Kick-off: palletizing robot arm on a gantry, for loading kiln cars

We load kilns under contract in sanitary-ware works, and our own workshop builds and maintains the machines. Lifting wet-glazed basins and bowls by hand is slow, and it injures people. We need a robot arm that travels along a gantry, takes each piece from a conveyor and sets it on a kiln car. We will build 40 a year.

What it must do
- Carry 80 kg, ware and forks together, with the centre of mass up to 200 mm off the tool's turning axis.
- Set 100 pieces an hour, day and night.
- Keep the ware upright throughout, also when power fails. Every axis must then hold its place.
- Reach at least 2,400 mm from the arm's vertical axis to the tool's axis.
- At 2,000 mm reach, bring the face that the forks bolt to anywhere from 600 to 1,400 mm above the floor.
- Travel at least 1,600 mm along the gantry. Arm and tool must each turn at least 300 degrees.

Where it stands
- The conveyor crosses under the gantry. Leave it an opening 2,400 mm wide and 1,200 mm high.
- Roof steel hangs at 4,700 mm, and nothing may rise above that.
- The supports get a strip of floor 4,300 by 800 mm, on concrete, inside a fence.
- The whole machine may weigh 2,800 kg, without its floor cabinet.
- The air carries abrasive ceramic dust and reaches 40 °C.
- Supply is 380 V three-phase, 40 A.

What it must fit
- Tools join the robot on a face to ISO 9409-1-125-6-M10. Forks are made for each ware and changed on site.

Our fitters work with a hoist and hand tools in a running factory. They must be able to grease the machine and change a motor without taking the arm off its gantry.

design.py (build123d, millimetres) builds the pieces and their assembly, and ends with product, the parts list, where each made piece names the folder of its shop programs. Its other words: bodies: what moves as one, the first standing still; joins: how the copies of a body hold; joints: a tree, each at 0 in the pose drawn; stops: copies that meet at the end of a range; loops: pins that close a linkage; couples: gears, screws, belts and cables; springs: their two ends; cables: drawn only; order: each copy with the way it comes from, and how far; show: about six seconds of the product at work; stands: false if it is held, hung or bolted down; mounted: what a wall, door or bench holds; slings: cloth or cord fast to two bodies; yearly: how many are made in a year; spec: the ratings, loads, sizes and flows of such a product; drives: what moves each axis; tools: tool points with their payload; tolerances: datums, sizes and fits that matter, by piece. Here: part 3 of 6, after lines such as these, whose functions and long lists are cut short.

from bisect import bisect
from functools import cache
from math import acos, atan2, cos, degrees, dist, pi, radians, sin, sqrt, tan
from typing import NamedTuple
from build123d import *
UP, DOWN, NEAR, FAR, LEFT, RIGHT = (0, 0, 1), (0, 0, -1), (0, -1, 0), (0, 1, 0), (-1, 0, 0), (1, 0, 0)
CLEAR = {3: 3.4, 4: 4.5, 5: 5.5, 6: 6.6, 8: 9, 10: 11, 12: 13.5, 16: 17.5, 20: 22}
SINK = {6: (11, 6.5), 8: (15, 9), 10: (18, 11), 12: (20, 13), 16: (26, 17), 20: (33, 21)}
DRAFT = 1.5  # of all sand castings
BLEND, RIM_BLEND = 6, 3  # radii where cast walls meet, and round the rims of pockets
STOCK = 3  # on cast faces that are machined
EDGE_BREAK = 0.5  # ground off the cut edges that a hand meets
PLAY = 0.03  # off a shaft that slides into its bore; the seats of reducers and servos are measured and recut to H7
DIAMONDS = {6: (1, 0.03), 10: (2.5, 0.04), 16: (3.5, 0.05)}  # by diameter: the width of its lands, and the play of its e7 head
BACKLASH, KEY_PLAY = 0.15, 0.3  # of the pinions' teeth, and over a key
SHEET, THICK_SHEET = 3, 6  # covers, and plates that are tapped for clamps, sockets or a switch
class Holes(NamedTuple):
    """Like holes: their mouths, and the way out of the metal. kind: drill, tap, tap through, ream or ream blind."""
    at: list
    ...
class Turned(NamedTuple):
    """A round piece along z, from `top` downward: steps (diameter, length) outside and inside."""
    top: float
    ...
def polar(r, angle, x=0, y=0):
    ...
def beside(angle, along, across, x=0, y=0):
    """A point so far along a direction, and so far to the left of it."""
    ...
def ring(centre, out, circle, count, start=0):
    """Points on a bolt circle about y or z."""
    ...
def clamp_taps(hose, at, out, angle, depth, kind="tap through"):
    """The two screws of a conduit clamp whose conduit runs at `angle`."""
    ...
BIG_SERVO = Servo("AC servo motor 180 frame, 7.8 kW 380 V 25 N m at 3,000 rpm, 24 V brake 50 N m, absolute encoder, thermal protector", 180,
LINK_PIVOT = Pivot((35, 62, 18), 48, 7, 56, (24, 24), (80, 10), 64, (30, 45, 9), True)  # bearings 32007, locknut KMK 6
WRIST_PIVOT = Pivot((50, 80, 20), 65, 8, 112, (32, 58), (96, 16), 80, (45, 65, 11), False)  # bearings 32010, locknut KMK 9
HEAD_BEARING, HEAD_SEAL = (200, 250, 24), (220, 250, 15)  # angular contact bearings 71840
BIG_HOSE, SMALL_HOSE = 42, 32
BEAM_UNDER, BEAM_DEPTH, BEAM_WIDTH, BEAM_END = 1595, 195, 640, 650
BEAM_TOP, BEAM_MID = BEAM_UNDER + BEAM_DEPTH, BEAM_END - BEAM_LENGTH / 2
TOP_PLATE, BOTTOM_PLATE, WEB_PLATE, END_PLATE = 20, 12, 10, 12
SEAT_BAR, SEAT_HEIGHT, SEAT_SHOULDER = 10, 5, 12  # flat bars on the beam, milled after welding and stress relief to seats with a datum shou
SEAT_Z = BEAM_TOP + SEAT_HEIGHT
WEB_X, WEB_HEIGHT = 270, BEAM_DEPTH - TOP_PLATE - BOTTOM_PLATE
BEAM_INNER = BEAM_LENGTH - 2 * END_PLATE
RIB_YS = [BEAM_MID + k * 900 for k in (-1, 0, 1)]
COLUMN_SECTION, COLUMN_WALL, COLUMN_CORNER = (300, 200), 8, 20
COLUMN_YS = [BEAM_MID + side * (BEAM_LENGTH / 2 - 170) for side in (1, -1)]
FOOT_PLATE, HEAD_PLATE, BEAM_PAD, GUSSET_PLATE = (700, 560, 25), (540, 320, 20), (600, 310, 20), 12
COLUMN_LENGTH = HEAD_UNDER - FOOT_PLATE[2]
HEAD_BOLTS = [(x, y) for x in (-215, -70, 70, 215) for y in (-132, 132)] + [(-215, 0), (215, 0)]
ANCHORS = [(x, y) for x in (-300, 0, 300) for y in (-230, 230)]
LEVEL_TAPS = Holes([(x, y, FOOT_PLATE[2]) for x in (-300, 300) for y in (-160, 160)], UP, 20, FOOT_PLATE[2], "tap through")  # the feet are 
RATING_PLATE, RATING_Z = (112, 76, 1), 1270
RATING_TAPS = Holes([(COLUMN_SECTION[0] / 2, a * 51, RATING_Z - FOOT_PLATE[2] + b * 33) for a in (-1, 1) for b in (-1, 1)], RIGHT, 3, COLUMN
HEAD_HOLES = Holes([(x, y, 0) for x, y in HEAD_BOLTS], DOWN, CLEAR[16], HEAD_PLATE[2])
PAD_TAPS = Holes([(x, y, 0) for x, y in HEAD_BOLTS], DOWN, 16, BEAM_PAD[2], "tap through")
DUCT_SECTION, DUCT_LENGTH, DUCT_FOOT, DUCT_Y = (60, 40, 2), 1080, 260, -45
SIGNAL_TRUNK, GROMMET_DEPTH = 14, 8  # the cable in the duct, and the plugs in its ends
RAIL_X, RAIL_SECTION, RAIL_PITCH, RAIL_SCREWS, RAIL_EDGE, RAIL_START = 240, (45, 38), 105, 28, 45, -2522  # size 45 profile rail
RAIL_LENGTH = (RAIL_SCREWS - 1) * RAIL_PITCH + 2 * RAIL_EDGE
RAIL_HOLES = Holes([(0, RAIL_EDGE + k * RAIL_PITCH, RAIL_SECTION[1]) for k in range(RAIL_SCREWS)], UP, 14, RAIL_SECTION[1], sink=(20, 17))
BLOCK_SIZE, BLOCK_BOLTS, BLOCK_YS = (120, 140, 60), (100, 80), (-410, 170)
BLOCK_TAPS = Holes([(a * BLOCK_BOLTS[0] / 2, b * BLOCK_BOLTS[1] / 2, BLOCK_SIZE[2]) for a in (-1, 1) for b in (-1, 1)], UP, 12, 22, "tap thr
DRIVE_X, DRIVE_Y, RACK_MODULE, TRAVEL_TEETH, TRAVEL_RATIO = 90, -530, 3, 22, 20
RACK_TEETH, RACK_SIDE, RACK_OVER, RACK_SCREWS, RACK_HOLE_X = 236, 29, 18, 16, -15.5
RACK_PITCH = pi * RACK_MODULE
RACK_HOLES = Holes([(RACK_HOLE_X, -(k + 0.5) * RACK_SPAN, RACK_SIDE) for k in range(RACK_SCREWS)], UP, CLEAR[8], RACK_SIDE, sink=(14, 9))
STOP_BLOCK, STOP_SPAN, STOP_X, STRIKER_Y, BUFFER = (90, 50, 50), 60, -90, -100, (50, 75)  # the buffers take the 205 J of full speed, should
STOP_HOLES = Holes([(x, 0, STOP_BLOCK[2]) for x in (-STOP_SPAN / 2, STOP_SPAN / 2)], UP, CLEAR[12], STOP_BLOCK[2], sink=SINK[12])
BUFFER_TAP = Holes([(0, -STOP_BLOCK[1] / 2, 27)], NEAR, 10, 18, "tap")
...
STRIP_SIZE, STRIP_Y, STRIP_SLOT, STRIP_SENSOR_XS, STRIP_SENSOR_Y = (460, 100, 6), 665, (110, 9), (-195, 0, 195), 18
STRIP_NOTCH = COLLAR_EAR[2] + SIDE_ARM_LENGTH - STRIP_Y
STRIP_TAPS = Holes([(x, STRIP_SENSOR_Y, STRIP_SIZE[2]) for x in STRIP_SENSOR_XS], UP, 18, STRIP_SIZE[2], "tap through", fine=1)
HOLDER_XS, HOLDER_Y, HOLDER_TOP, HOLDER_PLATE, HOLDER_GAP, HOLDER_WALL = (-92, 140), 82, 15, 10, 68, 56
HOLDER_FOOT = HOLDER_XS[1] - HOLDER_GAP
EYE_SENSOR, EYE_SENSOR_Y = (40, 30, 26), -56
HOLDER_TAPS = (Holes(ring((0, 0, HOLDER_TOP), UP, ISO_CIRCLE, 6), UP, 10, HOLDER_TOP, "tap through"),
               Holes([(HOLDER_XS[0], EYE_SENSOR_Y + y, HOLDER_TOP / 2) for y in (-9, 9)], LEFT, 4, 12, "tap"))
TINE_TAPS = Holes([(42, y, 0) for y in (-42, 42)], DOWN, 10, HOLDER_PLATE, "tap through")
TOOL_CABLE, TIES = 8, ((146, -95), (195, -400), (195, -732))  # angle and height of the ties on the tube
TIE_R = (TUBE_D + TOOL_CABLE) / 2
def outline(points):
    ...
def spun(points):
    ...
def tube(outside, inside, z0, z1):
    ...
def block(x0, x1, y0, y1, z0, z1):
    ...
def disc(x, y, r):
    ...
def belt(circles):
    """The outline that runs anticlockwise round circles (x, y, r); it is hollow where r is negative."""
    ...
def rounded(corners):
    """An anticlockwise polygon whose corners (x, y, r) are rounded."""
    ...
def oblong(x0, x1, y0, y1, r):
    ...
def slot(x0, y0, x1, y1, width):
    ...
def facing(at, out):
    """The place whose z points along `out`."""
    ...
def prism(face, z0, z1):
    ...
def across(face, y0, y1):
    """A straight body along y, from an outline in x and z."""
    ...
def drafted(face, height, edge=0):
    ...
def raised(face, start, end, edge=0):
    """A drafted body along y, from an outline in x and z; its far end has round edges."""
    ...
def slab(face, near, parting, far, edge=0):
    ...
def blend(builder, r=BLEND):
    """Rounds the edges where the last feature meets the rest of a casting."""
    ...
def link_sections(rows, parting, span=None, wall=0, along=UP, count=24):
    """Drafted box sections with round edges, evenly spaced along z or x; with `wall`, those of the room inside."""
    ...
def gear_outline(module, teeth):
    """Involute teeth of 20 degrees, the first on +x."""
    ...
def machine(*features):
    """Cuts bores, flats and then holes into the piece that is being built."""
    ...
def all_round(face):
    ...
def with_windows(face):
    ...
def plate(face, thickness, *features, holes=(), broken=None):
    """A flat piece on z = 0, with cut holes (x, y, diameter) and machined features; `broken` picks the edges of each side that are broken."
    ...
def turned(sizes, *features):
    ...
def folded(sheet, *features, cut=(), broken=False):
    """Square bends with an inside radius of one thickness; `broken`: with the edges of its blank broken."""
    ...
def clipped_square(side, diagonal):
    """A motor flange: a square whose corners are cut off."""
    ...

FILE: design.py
@cache
def pedestal_casting():
    parting = PEDESTAL_HEIGHT - PEDESTAL_PLATE
    with BuildPart() as pedestal:
        add(Pos(0, 0, parting) * drafted(rounded([(x, y, 6) for x, y in clipped_square(BIG_SERVO.frame + 2, BIG_SERVO.circle + 36)]), PEDESTAL_PLATE + STOCK))
        add(facing((0, 0, parting), DOWN) * drafted(disc(0, 0, PEDESTAL_NECK / 2), parting + PEDESTAL_PILOT[1] + STOCK))
        fillet([e for e in pedestal.edges().filter_by(GeomType.CIRCLE) if abs(e.radius - PEDESTAL_NECK / 2) < 0.01], 6)
    return pedestal.part


def make_pedestal():
    with BuildPart() as pedestal:
        add(pedestal_casting())
        machine(PEDESTAL_TOP, PEDESTAL_END, PEDESTAL_SPIGOT, PEDESTAL_GROOVE, *PEDESTAL_HOLES)
    return pedestal.part


@cache
def horn_casting():
    x0, x1, y0, y1 = HORN_FOOT
    with BuildPart() as horn:
        add(slab(belt(HORN_OUTLINE), HORN_WALL[0], REAR_Y, HORN_WALL[1], 6))
        add(raised(rounded(HORN_PANEL), HORN_WALL[0] - 1, HORN_WALL[0] + 8, 4), mode=Mode.SUBTRACT)
        blend(horn, RIM_BLEND)
        add(slab(disc(*HORN_BOSS, HORN_R), REAR_Y - LINK_PIVOT.eye / 2 - STOCK, REAR_Y, REAR_Y + LINK_PIVOT.eye / 2 + STOCK))
        blend(horn)
        add(slab(oblong(x0, x1, DECK_Z - STOCK - 1.5, DECK_Z + FOOT_THICK + 1, 4), y0, REAR_Y, y1))
        blend(horn)
    return horn.part


def make_horn():
    with BuildPart() as horn:
        add(horn_casting())
        machine(HORN_SOLE._replace(stock=2 * STOCK), *HORN_LEDGES, *HORN_BORES, HORN_HOLES, HORN_DOWEL_HOLES, HORN_TOOLING, *HORN_GREASE)
    return horn.part


@cache
def yoke_casting():
    x0, x1 = YOKE_FOOT
    cheek = belt([(*TRUNNION, YOKE_R), (x0 + 12, DECK_Z + 14, 12), (x1 - 12, DECK_Z + 14, 12)])
    with BuildPart() as yoke:
        for side in (-1, 1):
            add(raised(cheek, BALANCER_Y + side * YOKE_GAP, BALANCER_Y + side * (YOKE_SIDE - 2), 5))
            add(raised(disc(*TRUNNION, YOKE_R - 6), BALANCER_Y + side * (YOKE_GAP + 2), BALANCER_Y + side * (YOKE_SIDE + STOCK)))
        add(slab(oblong(x0 - 4, x1 + 4, DECK_Z - STOCK - 2.5, DECK_Z + FOOT_THICK + 3, 5), BALANCER_Y - YOKE_SIDE + 6, BALANCER_Y, BALANCER_Y + YOKE_SIDE - 6))
        blend(yoke, RIM_BLEND)
    return yoke.part


def make_yoke():
    with BuildPart() as yoke:
        add(yoke_casting())
        machine(YOKE_SOLE._replace(stock=7), *YOKE_BORES, YOKE_HOLES, *YOKE_TAPS, *YOKE_TOOLING)
    return yoke.part


@cache
def can_casting():
    rim_r, rim = CAN_RIM
    with BuildPart() as can:
        with BuildSketch(Plane.XZ) as side:
            add(outline([(0, CAN_REAR), (CAN_R, CAN_REAR + 4), (CAN_R, CAN_FRONT - rim - 12), (rim_r, CAN_FRONT - rim), (rim_r, CAN_FRONT + STOCK), (0, CAN_FRONT + STOCK)]))
            fillet([v for v in side.vertices() if v.Y == CAN_REAR + 4], 28)
        revolve(axis=Axis.Z)
        for way in (-1, 1):
            add(raised(disc(0, 0, CAN_BOSS[0] / 2), way * (CAN_R - 10), way * (CAN_BOSS[1] + STOCK)))
        fillet(can.edges().filter_by(GeomType.BSPLINE), BLEND)
    return can.part


def can_room():
    room = tube(2 * CAN_BORE, 0, CAN_REAR + CAN_END + 3, CAN_FRONT + 2 * STOCK)
    return room.fillet(8, room.edges().filter_by(GeomType.CIRCLE).sort_by(Axis.Z)[:1]).fuse(tube(CAN_VENT, 0, CAN_REAR - 1, 0))


def make_can():
    with BuildPart() as can:
        add(can_casting())
        add(can_room(), mode=Mode.SUBTRACT)
        machine(CAN_MOUTH, *CAN_SEATS, CAN_TAPS, CAN_JACK_TAPS)
    return can.part


def cheeks(pivot, face, x, y, z, side=-1):
    """The two cheeks of a fork, and the boss for the pin's cap on one side."""
    inner = pivot.eye / 2 + pivot.gap
    return [raised(face, y + side * inner, y + side * (pivot.near - 2), 4), raised(face, y - side * inner, y - side * pivot.far, 4),
            raised(disc(x, z, pivot.cap[0] / 2 + 1), y + side * (inner + 8), y + side * (pivot.near + STOCK))]

@cache
def lower_arm_casting():
    near_r, near_floor, far_r, far_floor = ARM_RECESSES
    with BuildPart() as arm:
        loft(link_sections(LOWER_ARM_ROWS, ARM_PARTING))
        add(slab(disc(0, 0, HUB_R), ARM_NEAR, ARM_PARTING, ARM_HUB_FAR + STOCK, 3))
        blend(arm)
        add(slab(disc(0, LOWER_ARM, HEAD_R), ARM_NEAR - STOCK, ARM_PARTING, HEAD_FAR + STOCK))
        add(raised(belt([(-CRANK, 0, CRANK_R), (-CRANK - 28, 10 - CRANK_R, 10), (-140, 10 - CRANK_R, 10), (-140, CRANK_R - 10, 10)]), *CRANK_CHEEK[::-1], 4))
        add(raised(oblong(*CRANK_HEEL_PAD, 4), *CRANK_HEEL_YS, 2))
        add(raised(disc(-CRANK, 0, CRANK_BOSS / 2), CRANK_CHEEK[1] - 2, CRANK_FACE.at[1] + STOCK))
        add(raised(rounded(ARM_LUG), ARM_PARTING, ARM_LUG_Y, 3))
        add(raised(rounded(ZERO_PAD), ARM_NEAR + 8, ZERO_PAD_Y, 2))
        blend(arm)
        add(raised(rounded(HEAD_PAD), ARM_PARTING, ARM_NEAR - 1, 2))
        add(raised(rounded(HEAD_GUSSET), ARM_NEAR + 8, ARM_NEAR - 0.5, 3))
        corners = [(*beside(HEAD_LUG_ANGLE, along, -DOG_GAP - back, 0, LOWER_ARM), 6) for along, back in HEAD_LUG]
        add(slab(rounded(corners), HEAD_LUG_YS[0], ARM_PARTING, HEAD_LUG_YS[1], 3))
        add([raised(disc(pad.at[0], pad.at[2], pad.face / 2 - 4), TAB_Y - 16, TAB_Y + STOCK) for pad in ARM_PADS])
        add(raised(disc(0, 0, near_r), ARM_NEAR - 1, near_floor - STOCK), mode=Mode.SUBTRACT)
        add(raised(disc(0, 0, far_r), ARM_HUB_FAR + STOCK + 1, far_floor, 10), mode=Mode.SUBTRACT)
    return arm.part


@cache
def lower_arm_room(prints=5):
    reach = (ARM_WINDOW[0] - ARM_WINDOW[1]) / 2
    with BuildPart() as room:
        loft(link_sections(LOWER_ARM_ROWS, ARM_PARTING, ARM_ROOM, ARM_WALL, count=20))
        add([across(disc(0, z, r - 5), 0, ARM_HUB_FAR) for z, r in ((0, HUB_R), (LOWER_ARM, HEAD_R))], mode=Mode.SUBTRACT)
        add([across(slot(0, z - reach, 0, z + reach, ARM_WINDOW[1]), ARM_NEAR - prints, ARM_PARTING - 10) for z in ARM_WINDOW_ZS])
    return room.part


def make_lower_arm():
    with BuildPart() as arm:
        add(lower_arm_casting())
        add(lower_arm_room(), mode=Mode.SUBTRACT)
        machine(ARM_OUTPUT_SEAT, ARM_COVER_SEAT, *HEAD_BORES, CRANK_FACE, CRANK_BORE, *ARM_PADS, *ARM_HOLES)
    return arm.part


def lever_outline(circles, x, z, angle):
    return belt([(*beside(angle, a, b, x, z), r) for a, b, r in circles])


@cache
def bracket_casting():
    near, far = BRACKET_WEB
    rear = (*REAR_LEVER, REAR_ANGLE - 180)
    fork = lambda circles: lever_outline(circles, *FRONT_LEVER, FRONT_ANGLE + 180)
    inner = FRONT_Y - LINK_PIVOT.eye / 2 - LINK_PIVOT.gap
    with BuildPart() as bracket:
        add(slab(lever_outline(REAR_ARM, *rear), near, BRACKET_PARTING, REAR_ARM_FAR, 5))
        add(slab(lever_outline(FRONT_ARM, 0, 0, FRONT_ANGLE), near, BRACKET_PARTING, far, 5))
        blend(bracket)
        add(raised(lever_outline(((74, 52, 13), (500, 10, 20)), *rear), far - 4, BRACKET_FAR - 3, 5))
        blend(bracket)
        add(raised(lever_outline(((60, 0, 22), (300, 0, 14)), 0, 0, FRONT_ANGLE), far - 4, BRACKET_FAR - 6, 5))
        blend(bracket)
        add(slab(disc(0, 0, BRACKET_HUB_R), BRACKET_BACK - STOCK, BRACKET_PARTING, BRACKET_FAR + STOCK))
        blend(bracket)
        add(raised(disc(0, 0, HEAD_SEAL[0] / 2 + STOCK + 1), BRACKET_BACK, HEAD_FAR - HEAD_SEAL[2] - STOCK))
        add(raised(disc(0, 0, HEAD_BEARING[0] / 2 + STOCK + 2.5), HEAD_FAR - HEAD_SEAL[2], ELBOW_OUTPUT_Y - STOCK))
        add(slab(disc(*REAR_LEVER, BRACKET_EYE_R), REAR_Y - LINK_PIVOT.eye / 2 - STOCK, BRACKET_PARTING, REAR_Y + LINK_PIVOT.eye / 2 + STOCK))
        blend(bracket)
        add(cheeks(LINK_PIVOT, fork(((0, 0, FORK_R), (88, -28, 14), (88, 28, 14))), FRONT_LEVER[0], FRONT_Y, FRONT_LEVER[1])[::2])
        add(across(fork(((FORK_THROAT + 8, -30, 8), (92, -30, 8), (92, 30, 8), (FORK_THROAT + 8, 30, 8))), inner - 2, near + 4))
        add(slab(Rot(0, 0, POST_ANGLE) * oblong(*POST_ARM, 14), near - 1, BRACKET_PARTING, BRACKET_FAR - 5, 5))
        corners = [(*beside(angle, along, side * (DOG_GAP - tan(radians(DRAFT)) * (near - y))), 6) for angle, y, side in POST_FACES for along in POST_SPAN[::side]]
        add(raised(rounded(corners), near, POST_TIP))
    return bracket.part


def bracket_room(prints=1):
    room = across(disc(0, 0, BRACKET_CUP), ELBOW_OUTPUT_Y + BRACKET_FLOOR, BRACKET_FAR + STOCK + prints)
    return room.fillet(2, room.edges().filter_by(GeomType.CIRCLE).sort_by(Axis.Y)[:1])


def make_elbow_bracket():
    with BuildPart() as bracket:
        add(bracket_casting())
        add(bracket_room(), mode=Mode.SUBTRACT)
        machine(BRACKET_END, BRACKET_SPIGOT, BRACKET_COVER_SEAT, *BRACKET_EYE, BRACKET_FORK, *BRACKET_HOLES)
    return bracket.part


def forearm_tail():
    (tip, top), (root, foot) = TAIL_RAMP
    ramp = prism(outline([(tip + 1, top), (root, foot + 1), (root - 20, foot + 1), (root - 20, foot - 1), (tip + 1, foot - 1)]), -HUB_R, HUB_R)
    return Rot(0, -TAIL_ANGLE, 0) * slab(rounded(TAIL), foot, 0, FOREARM_FAR - 1).cut(ramp)


@cache
def forearm_casting():
    fall = tan(radians(DRAFT))
    hub = spun([(0, -FOREARM_FAR), (HUB_R - fall * FOREARM_FAR - 2, -FOREARM_FAR), (HUB_R - fall * (FOREARM_FAR - 2), 2 - FOREARM_FAR), (HUB_R, 0), (HUB_R - fall * 55, 55),
                (FOREARM_RIM_R, STOCK - FOREARM_NEAR), (0, STOCK - FOREARM_NEAR)])
    with BuildPart() as forearm:
        loft(link_sections(FOREARM_ROWS, 0, along=RIGHT, count=36))
        add(facing((0, 0, 0), NEAR) * hub)
        add(raised(rounded(DOG_EAR), 0, FOREARM_FAR))
        add(raised(Rot(0, 0, DOG_ANGLE) * oblong(*DOG, 6), FOREARM_FAR - 1, DOG_Y + 26, 3))
        add(forearm_tail())
        add(slab(disc(FOREARM, 0, TIP_R), -WRIST_PIVOT.eye / 2 - STOCK, 0, WRIST_PIVOT.eye / 2 + STOCK))
        add([raised(disc(pad.at[0], 0, pad.face / 2 - 4), pad.at[1] + (12 if pad.at[1] < STANDOFF_Y else 20), pad.at[1] - STOCK) for pad in FOREARM_PADS])
        add(raised(disc(0, 0, FOREARM_RECESS), FOREARM_NEAR - STOCK - 1, ELBOW_MOTOR_Y - STOCK, 4), mode=Mode.SUBTRACT)
        add(raised(disc(0, 0, FLANGE_ROOM + 2), FOREARM_FAR + 1, ELBOW_REDUCER_SEAT.at[1] + STOCK), mode=Mode.SUBTRACT)
    return forearm.part


@cache
def forearm_room(prints=5):
    x, length, width = FOREARM_SLOT
    with BuildPart() as room:
        loft(link_sections(FOREARM_ROWS, 0, FOREARM_ROOM, FOREARM_WALL, RIGHT, 30))
        add([across(disc(0, 0, r), y, FOREARM_FAR) for r, y in ((FOREARM_RIM_R - 1, FOREARM_NEAR), (HUB_R, ELBOW_REDUCER_SEAT.at[1] - 11))], mode=Mode.SUBTRACT)
        add(across(rounded(DOG_EAR), FOREARM_FAR - 45, FOREARM_FAR), mode=Mode.SUBTRACT)
        add(across(slot(x - (length - width) / 2, 0, x + (length - width) / 2, 0, width), -62 - prints, 62 + prints))
        add(across(disc(FOREARM_HOLE[0], 0, FOREARM_HOLE[1] / 2), 0, 55 + prints))
    return room.part


def make_forearm():
    with BuildPart() as forearm:
        add(forearm_casting())
        add(forearm_room(), mode=Mode.SUBTRACT)
        machine(FOREARM_RIM, ELBOW_MOTOR_SEAT, ELBOW_REDUCER_SEAT, *FOREARM_EYE, *FOREARM_PADS, *FOREARM_HOLES, *FOREARM_TOOLING)
    return forearm.part


@cache
def rear_link_casting():
    length, width, depth = REAR_LINK_FLUTE
    face, inner, back = REAR_LINK_ROWS[0][3], LINK_PIVOT.eye / 2 + LINK_PIVOT.gap, FORK_WIDTH / 2 - 10
    with BuildPart() as link:
        loft(link_sections(REAR_LINK_ROWS, 0, count=9))
        for z, angle in ((0, 90), (LOWER_ARM, -90)):
            add(cheeks(LINK_PIVOT, lever_outline(((0, 0, FORK_R), (FORK_BACK - 10, -back, 10), (FORK_BACK - 10, back, 10)), 0, z, angle), 0, 0, z))
            bridge = [(a, b, 6) for a, b in ((FORK_THROAT + 6, -back - 3), (FORK_BACK - 7, -back - 3), (FORK_BACK - 7, back + 3), (FORK_THROAT + 6, back + 3))]
            add(across(lever_outline(bridge, 0, z, angle), -inner - 2, inner + 2))
        flute = slot(0, (LOWER_ARM - length + width) / 2, 0, (LOWER_ARM + length - width) / 2, width)
        add([raised(flute, side * (face + 1), side * (face - depth), 6) for side in (-1, 1)], mode=Mode.SUBTRACT)
        blend(link, RIM_BLEND)
    return link.part


def make_rear_link():
    with BuildPart() as link:
        add(rear_link_casting())
        machine(*REAR_LINK_BORES, *REAR_LINK_TAPS, *REAR_LINK_TOOLING)
    return link.part


@cache
def front_link_casting():
    x, z, length, width = FRONT_LINK_PAD
    with BuildPart() as link:
        add(slab(belt(FRONT_LINK_OUTLINE), -FRONT_LINK_HALF, 0, FRONT_LINK_HALF, 9))
        add([slab(disc(end, 0, FRONT_EYE_R), -LINK_PIVOT.eye / 2 - STOCK, 0, LINK_PIVOT.eye / 2 + STOCK) for end in (0, FOREARM)])
        blend(link)
        add(raised(oblong(x - length / 2, x + length / 2, z - width / 2, z + width / 2, 6), 8 - FRONT_LINK_HALF, -FRONT_LINK_HALF - 3, 2))
        add(raised(oblong(*FRONT_LINK_RIB, 4), 8 - FRONT_LINK_HALF, -FRONT_LINK_HALF - 2, 1))
    return link.part


def make_front_link():
    with BuildPart() as link:
        add(front_link_casting())
        machine(*FRONT_LINK_BORES[0], *FRONT_LINK_BORES[1], FRONT_LINK_TAPS, FRONT_LINK_TOOLING, *FRONT_LINK_GREASE[0], *FRONT_LINK_GREASE[1])
    return link.part


@cache
def wrist_casting():
    inner, (plate_near, plate_far) = WRIST_PIVOT.eye / 2 + WRIST_PIVOT.gap, HORN_PLATE
    x, z, r = WRIST_BRIDGE
    ear = FRONT_Y + LINK_PIVOT.eye / 2 + LINK_PIVOT.gap
    with BuildPart() as wrist:
        add(raised(belt(WRIST_HORN_OUTLINE), plate_far, plate_near, 6))
        add(raised(belt(WRIST_HORN_PANEL), plate_near - 1, plate_near + 6, 4), mode=Mode.SUBTRACT)
        blend(wrist, RIM_BLEND)
        add(raised(disc(*FRONT_LEVER, 43), plate_near + 8, FRONT_Y - LINK_PIVOT.near - STOCK))
        blend(wrist)
        add(raised(belt([(*FRONT_LEVER, FORK_R), (x, z, r + 2)]), ear, FRONT_Y + LINK_PIVOT.far, 5))
        add(across(disc(x, z, r), plate_far - 4, ear + 4))
        blend(wrist, RIM_BLEND)
        add(raised(disc(0, 0, WRIST_BOSS), WRIST_PIVOT.far, inner, 6))
        blend(wrist)
        add(raised(belt(CHEEK_OUTLINE), -inner, 2 - WRIST_PIVOT.near, 5))
        add(raised(disc(0, 0, WRIST_PIVOT.cap[0] / 2 + 2), -inner - 8, -WRIST_PIVOT.near - STOCK))
        add(Pos(TOOL_OFFSET, 0, 0) * tube(2 * WRIST_R - 1, 0, WRIST_UNDER - STOCK, WRIST_MOTOR_Z + STOCK))
        blend(wrist)
        belt_r, low, high = WRIST_BELT
        add(Pos(TOOL_OFFSET, 0, 0) * spun([(0, low - 3), (belt_r - 8, low - 3), (belt_r, low), (belt_r, high), (belt_r - 8, high + 3), (0, high + 3)]))
        add(prism(oblong(100, TOOL_OFFSET, -inner - 6, plate_near + 8, 4), WRIST_FLOOR[0] + 3, WRIST_FLOOR[1]))
        add(prism(oblong(TOOL_OFFSET - 50, WRIST_FRONT - 3, 30, plate_near + 8, 6), WRIST_FLOOR[0] + 4, WRIST_MOTOR_Z - 4))
        add(across(disc(*WRIST_CABLE_HOLE[:2], WRIST_CABLE_HOLE[2] / 2), -WRIST_PIVOT.near - 1, 1 - inner), mode=Mode.SUBTRACT)
        add(raised(oblong(*WRIST_POCKET[:4], 12), plate_far + 1, WRIST_POCKET[4], 6), mode=Mode.SUBTRACT)
    return wrist.part


def wrist_room():
    room = Pos(TOOL_OFFSET, 0, 0) * tube(WRIST_ROOM[0], 0, WRIST_UNDER, WRIST_ROOM[1])
    return room.fillet(8, room.edges().filter_by(GeomType.CIRCLE).sort_by(Axis.Z)[-1:])


def make_wrist_housing():
    with BuildPart() as wrist:
        add(wrist_casting())
        add([wrist_room(), Pos(TOOL_OFFSET, 0, 0) * tube(WRIST_MOTOR_SEAT.face, 0, WRIST_MOTOR_Z, 0)], mode=Mode.SUBTRACT)
        machine(WRIST_FORK, WRIST_HORN_FORK, WRIST_REDUCER_SEAT, WRIST_MOTOR_SEAT, WRIST_GROOVE, *WRIST_HOLES.values(), *WRIST_TOOLING)
    return wrist.part


# ---------------------------------------------------------------- gantry and carriage

def centred(length, width, r=0):
    return oblong(-length / 2, length / 2, -width / 2, width / 2, r) if r else outline([(a * length / 2, b * width / 2) for a, b in ((-1, -1), (1, -1), (1, 1), (-1, 1))])


def cut_holes(holes):
    return [(x, y, holes.d) for x, y, _ in holes.at]


def make_column():
    with BuildPart() as column:
        with BuildSketch():
            RectangleRounded(*COLUMN_SECTION, COLUMN_CORNER)
            RectangleRounded(*(side - 2 * COLUMN_WALL for side in COLUMN_SECTION), COLUMN_CORNER - COLUMN_WALL, mode=Mode.SUBTRACT)
        extrude(amount=COLUMN_LENGTH)
        machine(RATING_TAPS)
    return column.part


def make_foot_plate():
    return plate(centred(*FOOT_PLATE[:2], 20), FOOT_PLATE[2], LEVEL_TAPS, holes=[(x, y, 26) for x, y in ANCHORS] + [(0, 0, 60)], broken=all_round)


def make_head_plate():
    return plate(centred(*HEAD_PLATE[:2], 5), HEAD_PLATE[2], holes=cut_holes(HEAD_HOLES) + [(0, 0, 60)], broken=all_round)


def make_beam_pad():
    return plate(centred(*BEAM_PAD[:2], 5), BEAM_PAD[2], PAD_TAPS, broken=all_round)


def make_gusset(size):
    width, height = size
    return plate(outline([(10, 0), (width, 0), (width, 16), (16, height), (0, height), (0, 10)]), GUSSET_PLATE)


def make_beam_top():
    return plate(centred(BEAM_WIDTH, BEAM_INNER), TOP_PLATE, *BEAM_TAPS, broken=all_round)


def make_seat(seat):
    with BuildPart() as bar:
        with BuildSketch(Plane.XZ):
            with Locations((-SEAT_SHOULDER, -SEAT_HEIGHT)):
                Rectangle(seat.width, SEAT_BAR, align=Align.MIN)
            Rectangle(seat.width, SEAT_BAR, align=Align.MIN, mode=Mode.SUBTRACT)
        extrude(amount=seat.length / 2, both=True)
        machine(seat.holes)
    return bar.part


def make_beam_bottom():
    drains = [(0, y - BEAM_MID + side * 450, 20) for y in RIB_YS[::2] for side in (-1, 1)]
    return plate(centred(BEAM_WIDTH, BEAM_INNER), BOTTOM_PLATE, holes=drains + [(x, at + y - BEAM_MID, 20) for at in COLUMN_YS for x, y in HEAD_BOLTS], broken=all_round)


def make_beam_web(*features):
    return plate(Pos(0, WEB_HEIGHT / 2) * centred(BEAM_INNER, WEB_HEIGHT), WEB_PLATE, *features)


def make_beam_rib():
    x, y = WEB_X - WEB_PLATE, WEB_HEIGHT - 2
    return plate(outline([(15 - x, 0), (x - 15, 0), (x, 15), (x, y), (-x, y), (-x, 15)]), WEB_PLATE, holes=[(0, y / 2, 80)])


def make_beam_end():
    return plate(Pos(0, BEAM_DEPTH / 2) * centred(BEAM_WIDTH, BEAM_DEPTH), END_PLATE, END_TAPS, broken=all_round)


def flange_holes(level):
    """For the screws of a bellows' flange, in a frame whose origin lies at that height."""
    return [(x, z - level, CLEAR[6]) for x, z, _ in FLANGE_TAPS.at]


def make_end_frame():
    height = FRAME_TOP - BEAM_TOP
    return plate(oblong(-BELLOWS_X + 3, BELLOWS_X - 3, -FRAME_DROP - 14, height, 5), SHEET, holes=[(x, -FRAME_DROP, CLEAR[6]) for x in FRAME_XS] + flange_holes(BEAM_TOP), broken=all_round)


def make_carriage_frame():
    x, low, high, lift = BELLOWS_X - 3, BELLOWS_HEM - EDGE_Z, FRAME_TOP - EDGE_Z, -CARRIAGE_PLATE / 2
    corners = [(-x, low), (30 - x, low), (30 - x, lift), (x - 30, lift), (x - 30, low), (x, low), (x, high), (-x, high)]
    return plate(rounded([(*corner, 3) for corner in corners]), SHEET, holes=[(at, 0, CLEAR[6]) for at in FRAME_XS] + flange_holes(EDGE_Z))


def make_stop_block():
    with BuildPart() as stop:
        Box(*STOP_BLOCK, align=(Align.CENTER, Align.CENTER, Align.MIN))
        machine(STOP_HOLES, BUFFER_TAP)
    return stop.part


def make_travel_cam():
    return plate(centred(*TRAVEL_CAM[:2], 3), TRAVEL_CAM[2], TRAVEL_CAM_HOLES)


def make_tray():
    return folded(TRAY, TRAY_HOLES, broken=True)


def make_tray_arm():
    return plate(outline(TRAY_ARM), TRAY_ARM_PLATE)


def make_cable_duct():
    width, depth, wall = DUCT_SECTION
    with BuildPart() as duct:
        with BuildSketch():
            RectangleRounded(depth, width, 2 * wall)
            RectangleRounded(depth - 2 * wall, width - 2 * wall, wall, mode=Mode.SUBTRACT)
        extrude(amount=DUCT_LENGTH)
    return duct.part


def carriage_plan():
    right = [(TONGUE_X, TONGUE_END), (TONGUE_X, CARRIAGE_REAR), (CARRIAGE_X, CARRIAGE_REAR), (CARRIAGE_X, CARRIAGE_FRONT)]
    with BuildSketch() as plan:
        add(outline(right + [(-x, y) for x, y in right[::-1]]))
        with Locations(*MANIFOLDS):
            SlotOverall(*MANIFOLD_SLOT, mode=Mode.SUBTRACT)
    return plan.sketch

def make_carriage():
    return plate(carriage_plan(), CARRIAGE_PLATE, GEARBOX_SEAT, *CARRIAGE_HOLES, broken=all_round)


def make_skirt():
    return folded(SKIRT, SKIRT_HOLES, broken=True)


def make_hood():
    left, right, y = HOOD_NOTCH
    return folded(HOOD, *HOOD_HOLES, cut=[block(left, right, y, HOOD.width, -2 * SHEET, 1)], broken=True)


def make_chain_plate():
    *corners, thickness = CHAIN_PLATE
    return plate(oblong(*corners, 5), thickness, CHAIN_PLATE_TAPS, holes=[(x, y, CLEAR[8]) for x, y in CHAIN_PLATE_BOLTS])


def keyway(shaft, key, z0, z1):
    return block(0, shaft / 2 + key[1] + KEY_PLAY, -key[0] / 2, key[0] / 2, z0, z1)


def pinion(blank, module, teeth, z0, z1, *features):
    with BuildPart() as gear:
        revolve(blank.section(), Axis.Z)
        gaps = tube(module * (teeth + 4), 0, z0 - 1, z1 + 1).cut(prism(gear_outline(module, teeth), z0 - 2, z1 + 2), tube(blank.outside[-2][0] + 0.2, 0, z1, z1 + 2))
        add([gaps, *(f for f in features if not isinstance(f, Holes))], mode=Mode.SUBTRACT)
        machine(*(f for f in features if isinstance(f, Holes)))
    return gear.part


def make_travel_pinion():
    return pinion(TRAVEL_PINION, RACK_MODULE, TRAVEL_TEETH, 0, PINION_FACE, keyway(GEARBOX_SHAFT, GEARBOX_KEY, -1, TRAVEL_PINION.top + 1), PINION_TAP)


def make_waist_pinion():
    z, face = WAIST_PINION_FACE
    floor = -BIG_SERVO.reach
    return pinion(WAIST_PINION, GEAR_MODULE, WAIST_TEETH[0], z, z + face, tube(PINION_RELIEF[0], 0, floor, floor + PINION_RELIEF[1]), keyway(BIG_SERVO.shaft, BIG_SERVO.key, floor + 1, 0))


# ---------------------------------------------------------------- the arm's smaller pieces

def make_connector_plate():
    with BuildPart() as panel:
        with BuildSketch():
            RectangleRounded(*PANEL_SIZE, 8)
            for at, cutout in zip(SOCKETS, SOCKET_CUTOUTS):
                with Locations(at):
                    RectangleRounded(*cutout, 3, mode=Mode.SUBTRACT)
            with Locations(*PANEL_BOLTS):
                Circle(CLEAR[6] / 2, mode=Mode.SUBTRACT)
            with Locations((BOARD_AT[0] + BATTERY_LEAD[0], BOARD_AT[1])):
                Circle(CLEAR[BATTERY_LEAD[2]] / 2, mode=Mode.SUBTRACT)
        extrude(amount=THICK_SHEET)
        machine(*PANEL_TAPS)
    return panel.part


def make_battery_board():
    return plate(centred(*BOARD_SIZE[:2]), BOARD_SIZE[2], holes=[(x, y, 3.2) for x, y in BOARD_BOLTS + [(BOARD_CELL + peg, 0) for peg in CELL_PEGS]])


def make_switch_bracket():
    return folded(SWITCH_BRACKET, *SWITCH_HOLES)


def grip_holes(at, out):
    """The window of a cable grip in a bracket, and its two screws."""
    (x, y, z), reach = at, GRIP_SPAN / 2
    return Holes([at], out, GRIP[0] + 1, SHEET), Holes([(x + side * reach * out[2], y, z + side * reach * out[0]) for side in (-1, 1)], out, CLEAR[6], SHEET)


FOOT_GRIP_HOLES, BRIDGE_GRIP_HOLES = grip_holes((0, 0, SEAT_UNDER - PANEL_Z), LEFT), grip_holes((-BRIDGE_R, 0, BRIDGE.corners[-1][1]), UP)


def make_harness_foot():
    return folded(HARNESS_FOOT, HARNESS_FOOT_SCREWS, *FOOT_GRIP_HOLES)


def make_harness_bridge():
    return folded(BRIDGE, BRIDGE_SCREWS, *BRIDGE_GRIP_HOLES)


def make_cable_sleeve():
    return turned(SLEEVE)


def sector(inner, outer, start, end):
    arcs = [Edge.make_three_point_arc(*(polar(r, a) for a in (start, (start + end) / 2, end))) for r in (inner, outer)]
    return Face(Wire([arcs[1], Edge.make_line(polar(outer, end), polar(inner, end)), arcs[0], Edge.make_line(polar(inner, start), polar(outer, start))]))


def make_half_ring():
    width, depth, height = RING_NOTCH
    with BuildPart() as half:
        extrude(sector(*RING_R, 0.05, 179.95), amount=RING_PLATE, dir=UP)
        add([Rot(0, 0, a) * prism(oblong(RING_R[1] - depth, RING_R[1] + 20, -width / 2, width / 2, 7), -1, height) for a in NOTCH_ANGLES], mode=Mode.SUBTRACT)
        machine(*RING_HOLES)
    return half.part


def make_switch_cam():
    return plate(sector(*CAM_R, -CAM_ANGLE, CAM_ANGLE), CAM_PLATE, CAM_HOLES)


def make_trunnion():
    return turned(TRUNNION_PIN, TRUNNION_HOLES)


def make_can_cap():
    return turned(CAN_CAP, CAP_HOLES)


def make_rod_guide():
    return turned(ROD_GUIDE)


def make_crank_pin():
    return turned(CRANK_PIN_SIZES, CRANK_PIN_HOLES)


def make_piston():
    return turned(PISTON)


def make_balancer_rod():
    with BuildPart() as rod:
        Cylinder(ROD_GROUND / 2, ROD_LENGTH, align=(Align.CENTER, Align.CENTER, Align.MIN))
        width, near, far = ROD_FLATS
        add([turn * block(width / 2, ROD_D, -ROD_D, ROD_D, ROD_LENGTH - far, ROD_LENGTH - near) for turn in (Rot(0, 0, 0), Rot(0, 0, 180))], mode=Mode.SUBTRACT)
        machine(*ROD_TAPS)
    return rod.part


def rod_eye_outline():
    width, length = EYE_NECK
    return belt([(0, 0, EYE_R), (-width / 2 - 21, -62, -21), (6 - width / 2, 6 - length, 6), (width / 2 - 6, 6 - length, 6), (width / 2 + 21, -62, -21)])


def make_rod_eye():
    with BuildPart() as eye:
        add(across(rod_eye_outline(), -EYE_BUSH[2] / 2, EYE_BUSH[2] / 2))
        machine(*ROD_EYE_BORES, ROD_EYE_TAP)
    return eye.part


def make_spring(which):
    """Drawn as a tube; the two springs are wound in opposite hands, ground flat at their ends, shot-peened and preset"""
    (outside, wire, _, _), (start, end) = SPRINGS[which], SPRING_SEATS[which]
    return tube(outside, outside - 2 * wire, 0, end - start)


def pin_sizes(pivot):
    """Along z from the middle of the eye: cap, journal, bearing seat, relief and thread."""
    thread, _, nut = pivot.nut
    return Turned(pivot.near + pivot.cap[1], (pivot.cap, (pivot.journal - PLAY, pivot.near - pivot.seat), (pivot.bearing[0], pivot.seat + pivot.far - 6), (thread - 2.3, 4), (thread, nut + 4)))


def pin_holes(pivot):
    top = pivot.near + pivot.cap[1]
    holes = [Holes(ring((0, 0, top), UP, pivot.circle, 4), UP, CLEAR[6], pivot.cap[1], sink=SINK[6] if pivot.sunk else ())]
    return holes if pivot.sunk else holes + [Holes(ring((0, 0, top), UP, pivot.circle, 2, 135), UP, 6, pivot.cap[1], "tap through")]  # for jacking screws


def sleeve_sizes(pivot):
    length = pivot.far + 1 - pivot.seat
    return Turned(-pivot.seat, ((pivot.journal - PLAY, length),), ((pivot.bearing[0] + PLAY, length),))


def make_pin(pivot):
    return turned(pin_sizes(pivot), *pin_holes(pivot))


def make_sleeve(pivot):
    return turned(sleeve_sizes(pivot))


def make_elbow_spacer():
    return turned(ELBOW_SPACER, SPACER_HOLES)


def hose_plate(circles, bolts, thread, *clamps):
    """A plate with screw holes, and tapped holes for clamps (conduit, x, y, angle)."""
    return plate(belt(circles), THICK_SHEET, *plate_taps(clamps), holes=[(x, y, CLEAR[thread]) for x, y in bolts])


def plate_taps(clamps):
    return [clamp_taps(hose, (x, y, THICK_SHEET), UP, angle, THICK_SHEET) for hose, x, y, angle in clamps]


def ears(hose, x, y, angle, r=14):
    return [(a, b, r) for a, b, _ in clamp_taps(hose, (x, y, 0), UP, angle, 0).at]


COVER_CLAMPS = [(BIG_HOSE, *EAR_CLAMP, EAR_ANGLE)]
TAB_CLAMPS = [(BIG_HOSE, *TAB_CLAMP, TAB_ANGLE)]
GUIDE_CLAMPS = [(BIG_HOSE, *GUIDE_CLAMP, GUIDE_ANGLE)]
ELBOW_CLAMPS = [(hose, *place) for hose, place in zip((BIG_HOSE, SMALL_HOSE), PLATE_CLAMPS)]


def make_shoulder_cover():
    inner, outer = ears(*COVER_CLAMPS[0])
    with BuildSketch() as cover:
        Circle(COVER_R)
        add(belt([(inner[0] - 30, inner[1] + 4, 16), outer]))
    return plate(cover.sketch, THICK_SHEET, *plate_taps(COVER_CLAMPS), holes=[(x, y, CLEAR[6]) for x, y, _ in ring((0, 0, 0), UP, COVER_CIRCLE, 8, 22.5)], broken=all_round)


def make_elbow_cover():
    return plate(disc(0, 0, ELBOW_COVER_R), SHEET, holes=[(x, y, CLEAR[6]) for x, y, _ in ring((0, 0, 0), UP, ELBOW_COVER_CIRCLE, 6)])


def make_hose_tab():
    return hose_plate([(*TAB_BOLTS[0], 16), ears(*TAB_CLAMPS[0], 20)[1], (*TAB_BOLTS[1], 16)], TAB_BOLTS, 8, *TAB_CLAMPS)


def make_hose_guide():
    with BuildSketch() as guide:
        add(rounded(GUIDE_OUTLINE))
        Circle(DRUM_R + 10, mode=Mode.SUBTRACT)
        add([slot(*window) for window in GUIDE_WINDOWS], mode=Mode.SUBTRACT)
    return plate(guide.sketch, THICK_SHEET, *plate_taps(GUIDE_CLAMPS), holes=[(x, y, CLEAR[8]) for x, y, _ in GUIDE_TAPS.at], broken=with_windows)


def make_elbow_plate():
    return plate(rounded(ELBOW_PLATE), THICK_SHEET, *plate_taps(ELBOW_CLAMPS), holes=[(x, y, CLEAR[8]) for x, y in PLATE_BOLTS])


def make_standoff():
    return folded(STANDOFF, *STANDOFF_HOLES)


# ---------------------------------------------------------------- tool

def make_tool_flange():
    return turned(TOOL_FLANGE, *TOOL_FLANGE_HOLES, FLANGE_CLOCK, FLANGE_ZERO)


def make_tube_flange():
    return turned(TUBE_FLANGE, *TUBE_FLANGE_HOLES)


def make_tool_tube():
    with BuildPart() as pipe:
        with BuildSketch():
            Circle(TUBE_D / 2)
            Circle(TUBE_D / 2 - TUBE_WALL, mode=Mode.SUBTRACT)
        extrude(amount=TUBE_LENGTH)
    return pipe.part


def collar_outline():
    left, right, end = COLLAR_EAR
    rise = lambda x: sqrt((COLLAR_R + 11) ** 2 - x * x) + 0.1
    return belt([(0, 0, COLLAR_R), (right + 11, rise(right + 11), -11), (right - 2, end - 2, 2), (left + 2, end - 2, 2), (left - 11, rise(left - 11), -11)])


def make_collar():
    with BuildPart() as collar:
        with BuildSketch():
            add(collar_outline())
            Circle(TUBE_D / 2 - 1, mode=Mode.SUBTRACT)
            with Locations((COLLAR_SLIT[0], 0)):
                Rectangle(COLLAR_SLIT[1], COLLAR_EAR[2] + 1, align=Align.MIN, mode=Mode.SUBTRACT)
        extrude(amount=COLLAR_HEIGHT)
        machine(*COLLAR_BORES, *COLLAR_HOLES, COLLAR_LOCK)
    return collar.part


def make_side_arm():
    width, height, wall = SIDE_ARM_SECTION
    with BuildPart() as arm:
        with BuildSketch(Plane.XZ):
            RectangleRounded(width, height, 2 * wall)
            RectangleRounded(width - 2 * wall, height - 2 * wall, wall, mode=Mode.SUBTRACT)
        extrude(amount=-SIDE_ARM_LENGTH)
    return arm.part


def make_cross_strip():
    with BuildPart() as strip:
        with BuildSketch():
            RectangleRounded(*STRIP_SIZE[:2], 5)
            with Locations(*((side * 110, STRIP_SENSOR_Y) for side in (-1, 1))):
                SlotOverall(*STRIP_SLOT, mode=Mode.SUBTRACT)
            with Locations((0, STRIP_NOTCH)):
                Rectangle(SIDE_ARM_SECTION[0] + 0.4, STRIP_SIZE[1], align=(Align.CENTER, Align.MAX), mode=Mode.SUBTRACT)
        extrude(amount=STRIP_SIZE[2])
        chamfer([edge for side in strip.faces().filter_by(Plane.XY) for edge in with_windows(side)], EDGE_BREAK)
        machine(STRIP_TAPS)
    return strip.part


def make_holder_top():
    return plate(oblong(*HOLDER_XS, -HOLDER_Y, HOLDER_Y, 2), HOLDER_TOP, *HOLDER_TAPS, holes=[(0, 0, ISO_PILOT + 0.5)])


def make_holder_wall():
    return plate(centred(HOLDER_WALL, 2 * HOLDER_Y), HOLDER_PLATE)


def make_holder_foot():
    return plate(Pos(HOLDER_FOOT / 2, 0) * centred(HOLDER_FOOT, 2 * HOLDER_Y), HOLDER_PLATE, TINE_TAPS)


def make_holder_cheek(edge):
    """Stiffens a foot; it slopes back to the top plate's edge."""
    width, top = HOLDER_FOOT - HOLDER_PLATE, edge - HOLDER_GAP - HOLDER_PLATE
    return plate(outline([(0, 0), (width, 0), *([(width, 16)] if top < width else []), (top, HOLDER_WALL), (0, HOLDER_WALL)]), HOLDER_PLATE)


# ---------------------------------------------------------------- bought parts

def hexagon(flats):
    return outline([polar(flats / sqrt(3), 60 * k) for k in range(6)])


@cache
def cap_screw(d, length):
    head, key = {3: (5.5, 2.5), 4: (7, 3), 6: (10, 5), 8: (13, 6), 10: (16, 8), 12: (18, 10), 16: (24, 14), 20: (30, 17)}[d]
    tip = min(0.6, d / 10)
    body = spun([(0, -length), (d / 2 - tip, -length), (d / 2, tip - length), (d / 2, 0), (head / 2, 0), (head / 2, 0.9 * d), (0.44 * head, d), (0, d)])
    return body.cut(prism(hexagon(key), 0.45 * d, d + 1))


def stud(d, length):
    return spun([(0, -length), (d / 2 - 0.6, -length), (d / 2, 0.6 - length), (d / 2, 0), (0, 0)])


def set_screw(d, length):
    return stud(d, length).cut(prism(hexagon(d / 2), -0.39 * d, 1))


def nylon_nut():
    return prism(hexagon(10), 0, 5.2).fuse(spun([(0, 5.2), (4.7, 5.2), (4, 7), (0, 7)])).cut(tube(6, 0, -1, 8))


def thin_nut():
    flats, height = LOCK_NUT
    cone = spun([(10, 0), (flats / 2, 0), (flats / 2 + 3, 2.4), (flats / 2 + 3, height - 2.4), (flats / 2, height), (10, height)])
    return cone & prism(hexagon(flats), 0, height)


def dowel(d, length):
    return spun([(0, 0), (0.4 * d, 0), (d / 2, d / 10), (d / 2, length - d / 10), (0.4 * d, length), (0, length)])


def diamond_pin(d, length):
    """Its upper half is round, and is pressed in; the lower half is relieved along x, and bears on two lands."""
    land, play = DIAMONDS[d]
    side = [(land / 2, -d / 2), (0.4 * d, 0), (land / 2, d / 2)]
    with BuildPart() as pin:
        add(dowel(d, length))
        with BuildSketch() as head:
            add(outline(side + [(-x, -y) for x, y in side]))
            Circle((d - play) / 2, mode=Mode.INTERSECT)
        extrude(disc(0, 0, d).cut(head.sketch).face(), length / 2, UP, mode=Mode.SUBTRACT)
    return pin.part


def floor_anchor():
    """Its rod goes on 170 into the concrete; only what lies above the floor is drawn"""
    return tube(20, 0, -FOOT_PLATE[2], 28).fuse(tube(37, 0, 0, 3), prism(hexagon(30), 3, 21))


def o_ring(bore, cord):
    return Solid.make_torus((bore + cord) / 2, cord / 2)


def lip_seal(inside, outside, width):
    """Its lip and its open side are at z = 0."""
    a, b = inside / 2, outside / 2
    return spun([(a, 0), (a + 1, 0), (a + 2, width - 2), (b - 1.5, width - 2), (b - 1.5, 0), (b, 0), (b, width), (b - 3, width), (a + 0.5, width - 1), (a, width / 2)])


def bearing_rings(size):
    """Outer ring, and inner ring, from z = 0; the raceway widens with z. Rollers or balls are drawn as a cone on the inner ring"""
    a, b, width = size[0] / 2, size[1] / 2, size[2]
    small, slope = b - (b - a) * 0.38, (b - a) / 4
    return dict(outer=spun([(small, 0), (b, 0), (b, width), (small + slope, width)]),
                inner=spun([(a, 0), (a + 3, 0), (a + 3, 1), (small - 0.05, 1), (small + slope * (1 - 1 / width) - 0.1, width - 1), (a + (b - a) * 0.45, width - 1), (a + (b - a) * 0.45, width), (a, width)]))


def bush(inside, outside, length):
    """As sold, with an E7 bore."""
    return tube(outside, inside + 0.08, 0, length)


def head_shim():
    inside, outside, thickness = HEAD_SHIM
    return plate(disc(0, 0, outside / 2), thickness, holes=[(0, 0, inside + 1), *cut_holes(SPACER_HOLES)])


def rating_plate():
    """Its lettering is left off."""
    width, height, thickness = RATING_PLATE
    return plate(centred(width, height, 3), thickness, holes=[(y, z + FOOT_PLATE[2] - RATING_Z, CLEAR[3]) for _, y, z in RATING_TAPS.at])


def vent_plug():
    """Keeps fingers and dust from the balancer's piston, and lets the can breathe."""
    return tube(CAN_VENT + 8, 4, -3, 0).fuse(tube(CAN_VENT + 3, 4, 0, 7))


def duct_grommet():
    width, depth, wall = DUCT_SECTION
    plug = prism(centred(depth - 2 * wall + 1, width - 2 * wall + 1, wall), -GROMMET_DEPTH, 0)
    return plug.fuse(prism(centred(depth, width, 2 * wall), 0, 3)).cut(tube(SIGNAL_TRUNK, 0, -GROMMET_DEPTH - 1, 4))


def cable_tie():
    """Round the tool tube and the cable that lies on its +x side."""
    band, room = (belt([(0, 0, TUBE_D / 2 + t), (TIE_R, 0, TOOL_CABLE / 2 + t)]) for t in (1.2, 0))
    return prism(band, -2.4, 2.4).fuse(block(TIE_R, TIE_R + TOOL_CABLE / 2 + 5, -3, 3, -4, 4)).cut(prism(room, -5, 5))


def conduit_tie():
    return tube(SMALL_HOSE + 2.4, SMALL_HOSE, -2.4, 2.4).fuse(block(SMALL_HOSE / 2 + 0.5, SMALL_HOSE / 2 + 5, -3, 3, -4, 4))


def loop_tie():
    """Round two strands of the tool's cable, which run along z."""
    band, room = (slot(-TOOL_CABLE / 2, 0, TOOL_CABLE / 2, 0, TOOL_CABLE + 2 * t) for t in (1, 0))
    return prism(band, -1.8, 1.8).fuse(block(TOOL_CABLE, TOOL_CABLE + 5, -2.5, 2.5, -3, 3)).cut(prism(room, -4, 4))


def edge_trim():
    """Along x, on the edge of a plate that lies toward +y."""
    length, depth, wall = EDGE_TRIM
    bar = facing((0, 0, 0), RIGHT) * prism(oblong(-2 * wall, depth, -wall, THICK_SHEET + wall, 2 * wall), -length / 2, length / 2)
    return bar.cut(block(-length, length, 0, 2 * depth, 0, THICK_SHEET))


def locknut(pivot):
    thread, outside, height = pivot.nut
    return tube(outside, thread, 0, height).cut(*(Rot(0, 0, 90 * k) * block(outside / 2 - 2, outside, -2.5, 2.5, -1, height + 1) for k in range(4)))


def grease_nipple():
    return spun([(0, -6), (3, -6), (3, 4), (2, 5), (2, 7), (3.2, 9), (2, 11.5), (0, 11.5)]).fuse(prism(hexagon(7), 0, 3.5))


def grease_manifold():
    """A nipple for each line; the lines leave from its underside."""
    with BuildPart() as manifold:
        add(prism(centred(*MANIFOLD[:2], 2), 0, MANIFOLD[2]))
        add([Pos(x, 0, MANIFOLD[2]) * grease_nipple() for x in MANIFOLD_PORTS])
        machine(MANIFOLD_HOLES)
    return manifold.part


def rack_brush():
    """From the shoulder of its stud; the line enters the side of its hexagon."""
    d, length = BRUSH
    end = CARRIAGE_UNDER - SEAT_Z - 2
    return stud(8, 10).fuse(prism(hexagon(14), 0, 18), tube(10, 0, 18, end - length), tube(d, 0, end - length, end))


def tube_fitting(cap):
    """M10 x 1, for a tube of 8; the one in the base's wall takes it from behind, and has a screw cap."""
    body = tube(10, 6, -8, 0).fuse(prism(hexagon(14), 0, 6).cut(tube(6, 0, -1, 7)))
    return body.fuse(tube(13, 0, 6, 18) if cap else tube(13, 8, 6, 18))


def buffer(d, height, thread):
    return spun([(0, -1.5 * thread), (thread / 2, -1.5 * thread), (thread / 2, 0), (d / 2, 0), (d / 2, height - 3), (d / 2 - 3, height), (0, height)])


def barrel_sensor(d, length, nut_at):
    """Its face is at z = 0; the lock nut lies on nut_at."""
    return tube(d, 0, 0, length).fuse(prism(hexagon(1.4 * d), nut_at, nut_at + 4))


def box_sensor():
    length, width, height = EYE_SENSOR
    return prism(centred(width, height, 2), 0, length).cut(*(Pos(x, 0, 0) * tube(CLEAR[4], 0, -1, length + 1) for x in (-9, 9)))


def hose_clamp(hose):
    """Its conduit runs along x."""
    r, span = hose / 2 + 4, hose / 2 + 12
    with BuildPart() as clamp:
        add(prism(slot(0, -span, 0, span, 16), 0, 6))
        add(facing((0, 0, r), RIGHT) * tube(2 * r - 0.2, 0, -12, 12))
        add(facing((0, 0, r), RIGHT) * tube(hose + 0.6, 0, -13, 13), mode=Mode.SUBTRACT)
        machine(clamp_taps(hose, (0, 0, 6), UP, 0, 6, "drill")._replace(d=CLEAR[6]))
    return clamp.part

def rail():
    width, height = RAIL_SECTION
    side = [(width / 2, 0), (width / 2, 12), (width / 2 - 6, 18), (width / 2 - 6, 24), (width / 2, 30), (width / 2, height - 3), (width / 2 - 3, height)]
    with BuildPart() as guide:
        add(across(outline(side + [(-x, z) for x, z in side[::-1]]), 0, RAIL_LENGTH))
        machine(RAIL_HOLES)
    return guide.part


def guide_block():
    width, length, height = BLOCK_SIZE
    r, top = RAIL_SECTION[0] / 2 + 0.05, RAIL_SECTION[1] + 0.05
    side = [(r, top), (r, 30), (r - 6, 24), (r - 6, 18), (r, 12), (r, 9.5), (43, 9.5), (43, height - 22), (width / 2, height - 22), (width / 2, height)]
    with BuildPart() as runner:
        add(across(outline(side + [(-x, z) for x, z in side[::-1]]), -length / 2, length / 2))
        machine(BLOCK_TAPS)
    return runner.part


def rack():
    """Its pitch line is on x = 0; it runs toward -y from the middle of a gap."""
    m, lean, back = RACK_MODULE, tan(radians(20)), RACK_MODULE - RACK_SIDE
    flank = [(-1.25 * m, RACK_PITCH / 4 - 1.25 * m * lean + 0.04), (m, RACK_PITCH / 4 + m * lean + 0.04)]
    tooth = flank + [(x, RACK_PITCH - y) for x, y in flank[::-1]]
    teeth = [(x, -y - k * RACK_PITCH) for k in range(RACK_TEETH) for x, y in tooth]
    end = -RACK_TEETH * RACK_PITCH
    with BuildPart() as bar:
        add(prism(outline([(-1.25 * m, 0), *teeth, (-1.25 * m, end), (back, end), (back, 0)][::-1]), 0, RACK_SIDE))
        machine(RACK_HOLES)
    return bar.part


def bellows(k):
    """Pleated cloth along +y, open below; in every fifth pleat a frame carries it, and slides on the beam."""
    (start, end), top = BELLOWS_SPANS[k], BELLOWS_TOPS[k]
    folds, half = [], (end - start) / (2 * BELLOWS_PLEATS)
    for n in range(2 * BELLOWS_PLEATS + 1):
        inset = BELLOWS_FOLD * (n % 2 == 0)
        x, z, y = BELLOWS_X - inset, top - inset - BELLOWS_HEM, n * half
        folds.append(Wire.make_polygon([(x, y, 0), (x, y, z), (-x, y, z), (-x, y, 0), (2 - x, y, 0), (2 - x, y, z - 2), (x - 2, y, z - 2), (x - 2, y, 0)]))
    (inner, outer), sole, x = BELLOWS_FEET, BEAM_TOP - BELLOWS_HEM, BELLOWS_X + 0.5
    side = [(inner - 6, BELLOWS_GATE[1] - BELLOWS_HEM), (inner, sole), (outer, sole), (x, -1), (x, top + 0.5 - BELLOWS_HEM)]
    frame = outline(side + [(-a, b) for a, b in side[::-1]])
    return Solid.make_loft(folds, ruled=True).fuse(*(across(frame, n * half - 1, n * half + 1) for n in range(5, 2 * BELLOWS_PLEATS, 10)))


def bellows_flange():
    """Seen along the beam, at its true height; its notches clear the screws of the carriage's frame."""
    x, (gate, lintel) = BELLOWS_X - 3, BELLOWS_GATE
    side = [(gate, lintel), (gate, BELLOWS_HEM), (x, BELLOWS_HEM), (x, FRAME_TOP)]
    with BuildSketch() as flange:
        add(outline(side + [(-a, b) for a, b in side[::-1]]))
        add([slot(at, lintel - 6, at, EDGE_Z, 12) for at in FRAME_XS], mode=Mode.SUBTRACT)
    return plate(flange.sketch, BELLOWS_FLANGE, FLANGE_TAPS)


def drag_chain():
    """About the middle of its bend, from one end bracket to the other; its links are drawn as one, with gaps between their cross bars and dividers"""
    (width, end, height), (wide, high), r = CHAIN_END, CHAIN_WINDOW, CHAIN_R
    low, top = CHAIN_FIXED - end - CHAIN_BEND, CHAIN_MOVING - end - CHAIN_BEND
    with BuildLine(Plane.YZ) as path:
        Line((low, -r), (0, -r))
        ThreePointArc((0, -r), (-r, 0), (0, r))
        Line((0, r), (top, r))
    links = round(path.wire().length / CHAIN_PITCH)
    with BuildPart() as chain:
        with BuildSketch(Plane.XZ.offset(-low)):
            with Locations((0, -r)):
                Rectangle(width, height)
                for x, lane in zip(LANE_XS, LANE_WIDTHS):
                    with Locations((x, 0)):
                        Rectangle(lane, high, mode=Mode.SUBTRACT)
        sweep(path=path.wire())
        gaps = [Location(Plane(path.wire() @ t, RIGHT, path.wire() % t)) for t in ((k + 0.5) / links for k in range(links))]
        add([gap * block(-wide / 2, wide / 2, -height, height, -20, 20) for gap in gaps], mode=Mode.SUBTRACT)
    return chain.part


def chain_end():
    """End bracket of the drag chain: the links leave toward -y, the screws go through its tongue."""
    width, length, height = CHAIN_END
    with BuildPart() as bracket:
        add([block(-width / 2, width / 2, -length, 0, 0, height), block(-width / 2, width / 2, 0, 26, 0, 6)])
        add(across(oblong(-CHAIN_WINDOW[0] / 2, CHAIN_WINDOW[0] / 2, 6, 6 + CHAIN_WINDOW[1], 4), -length, 0), mode=Mode.SUBTRACT)
        machine(CHAIN_HOLES)
    return bracket.part
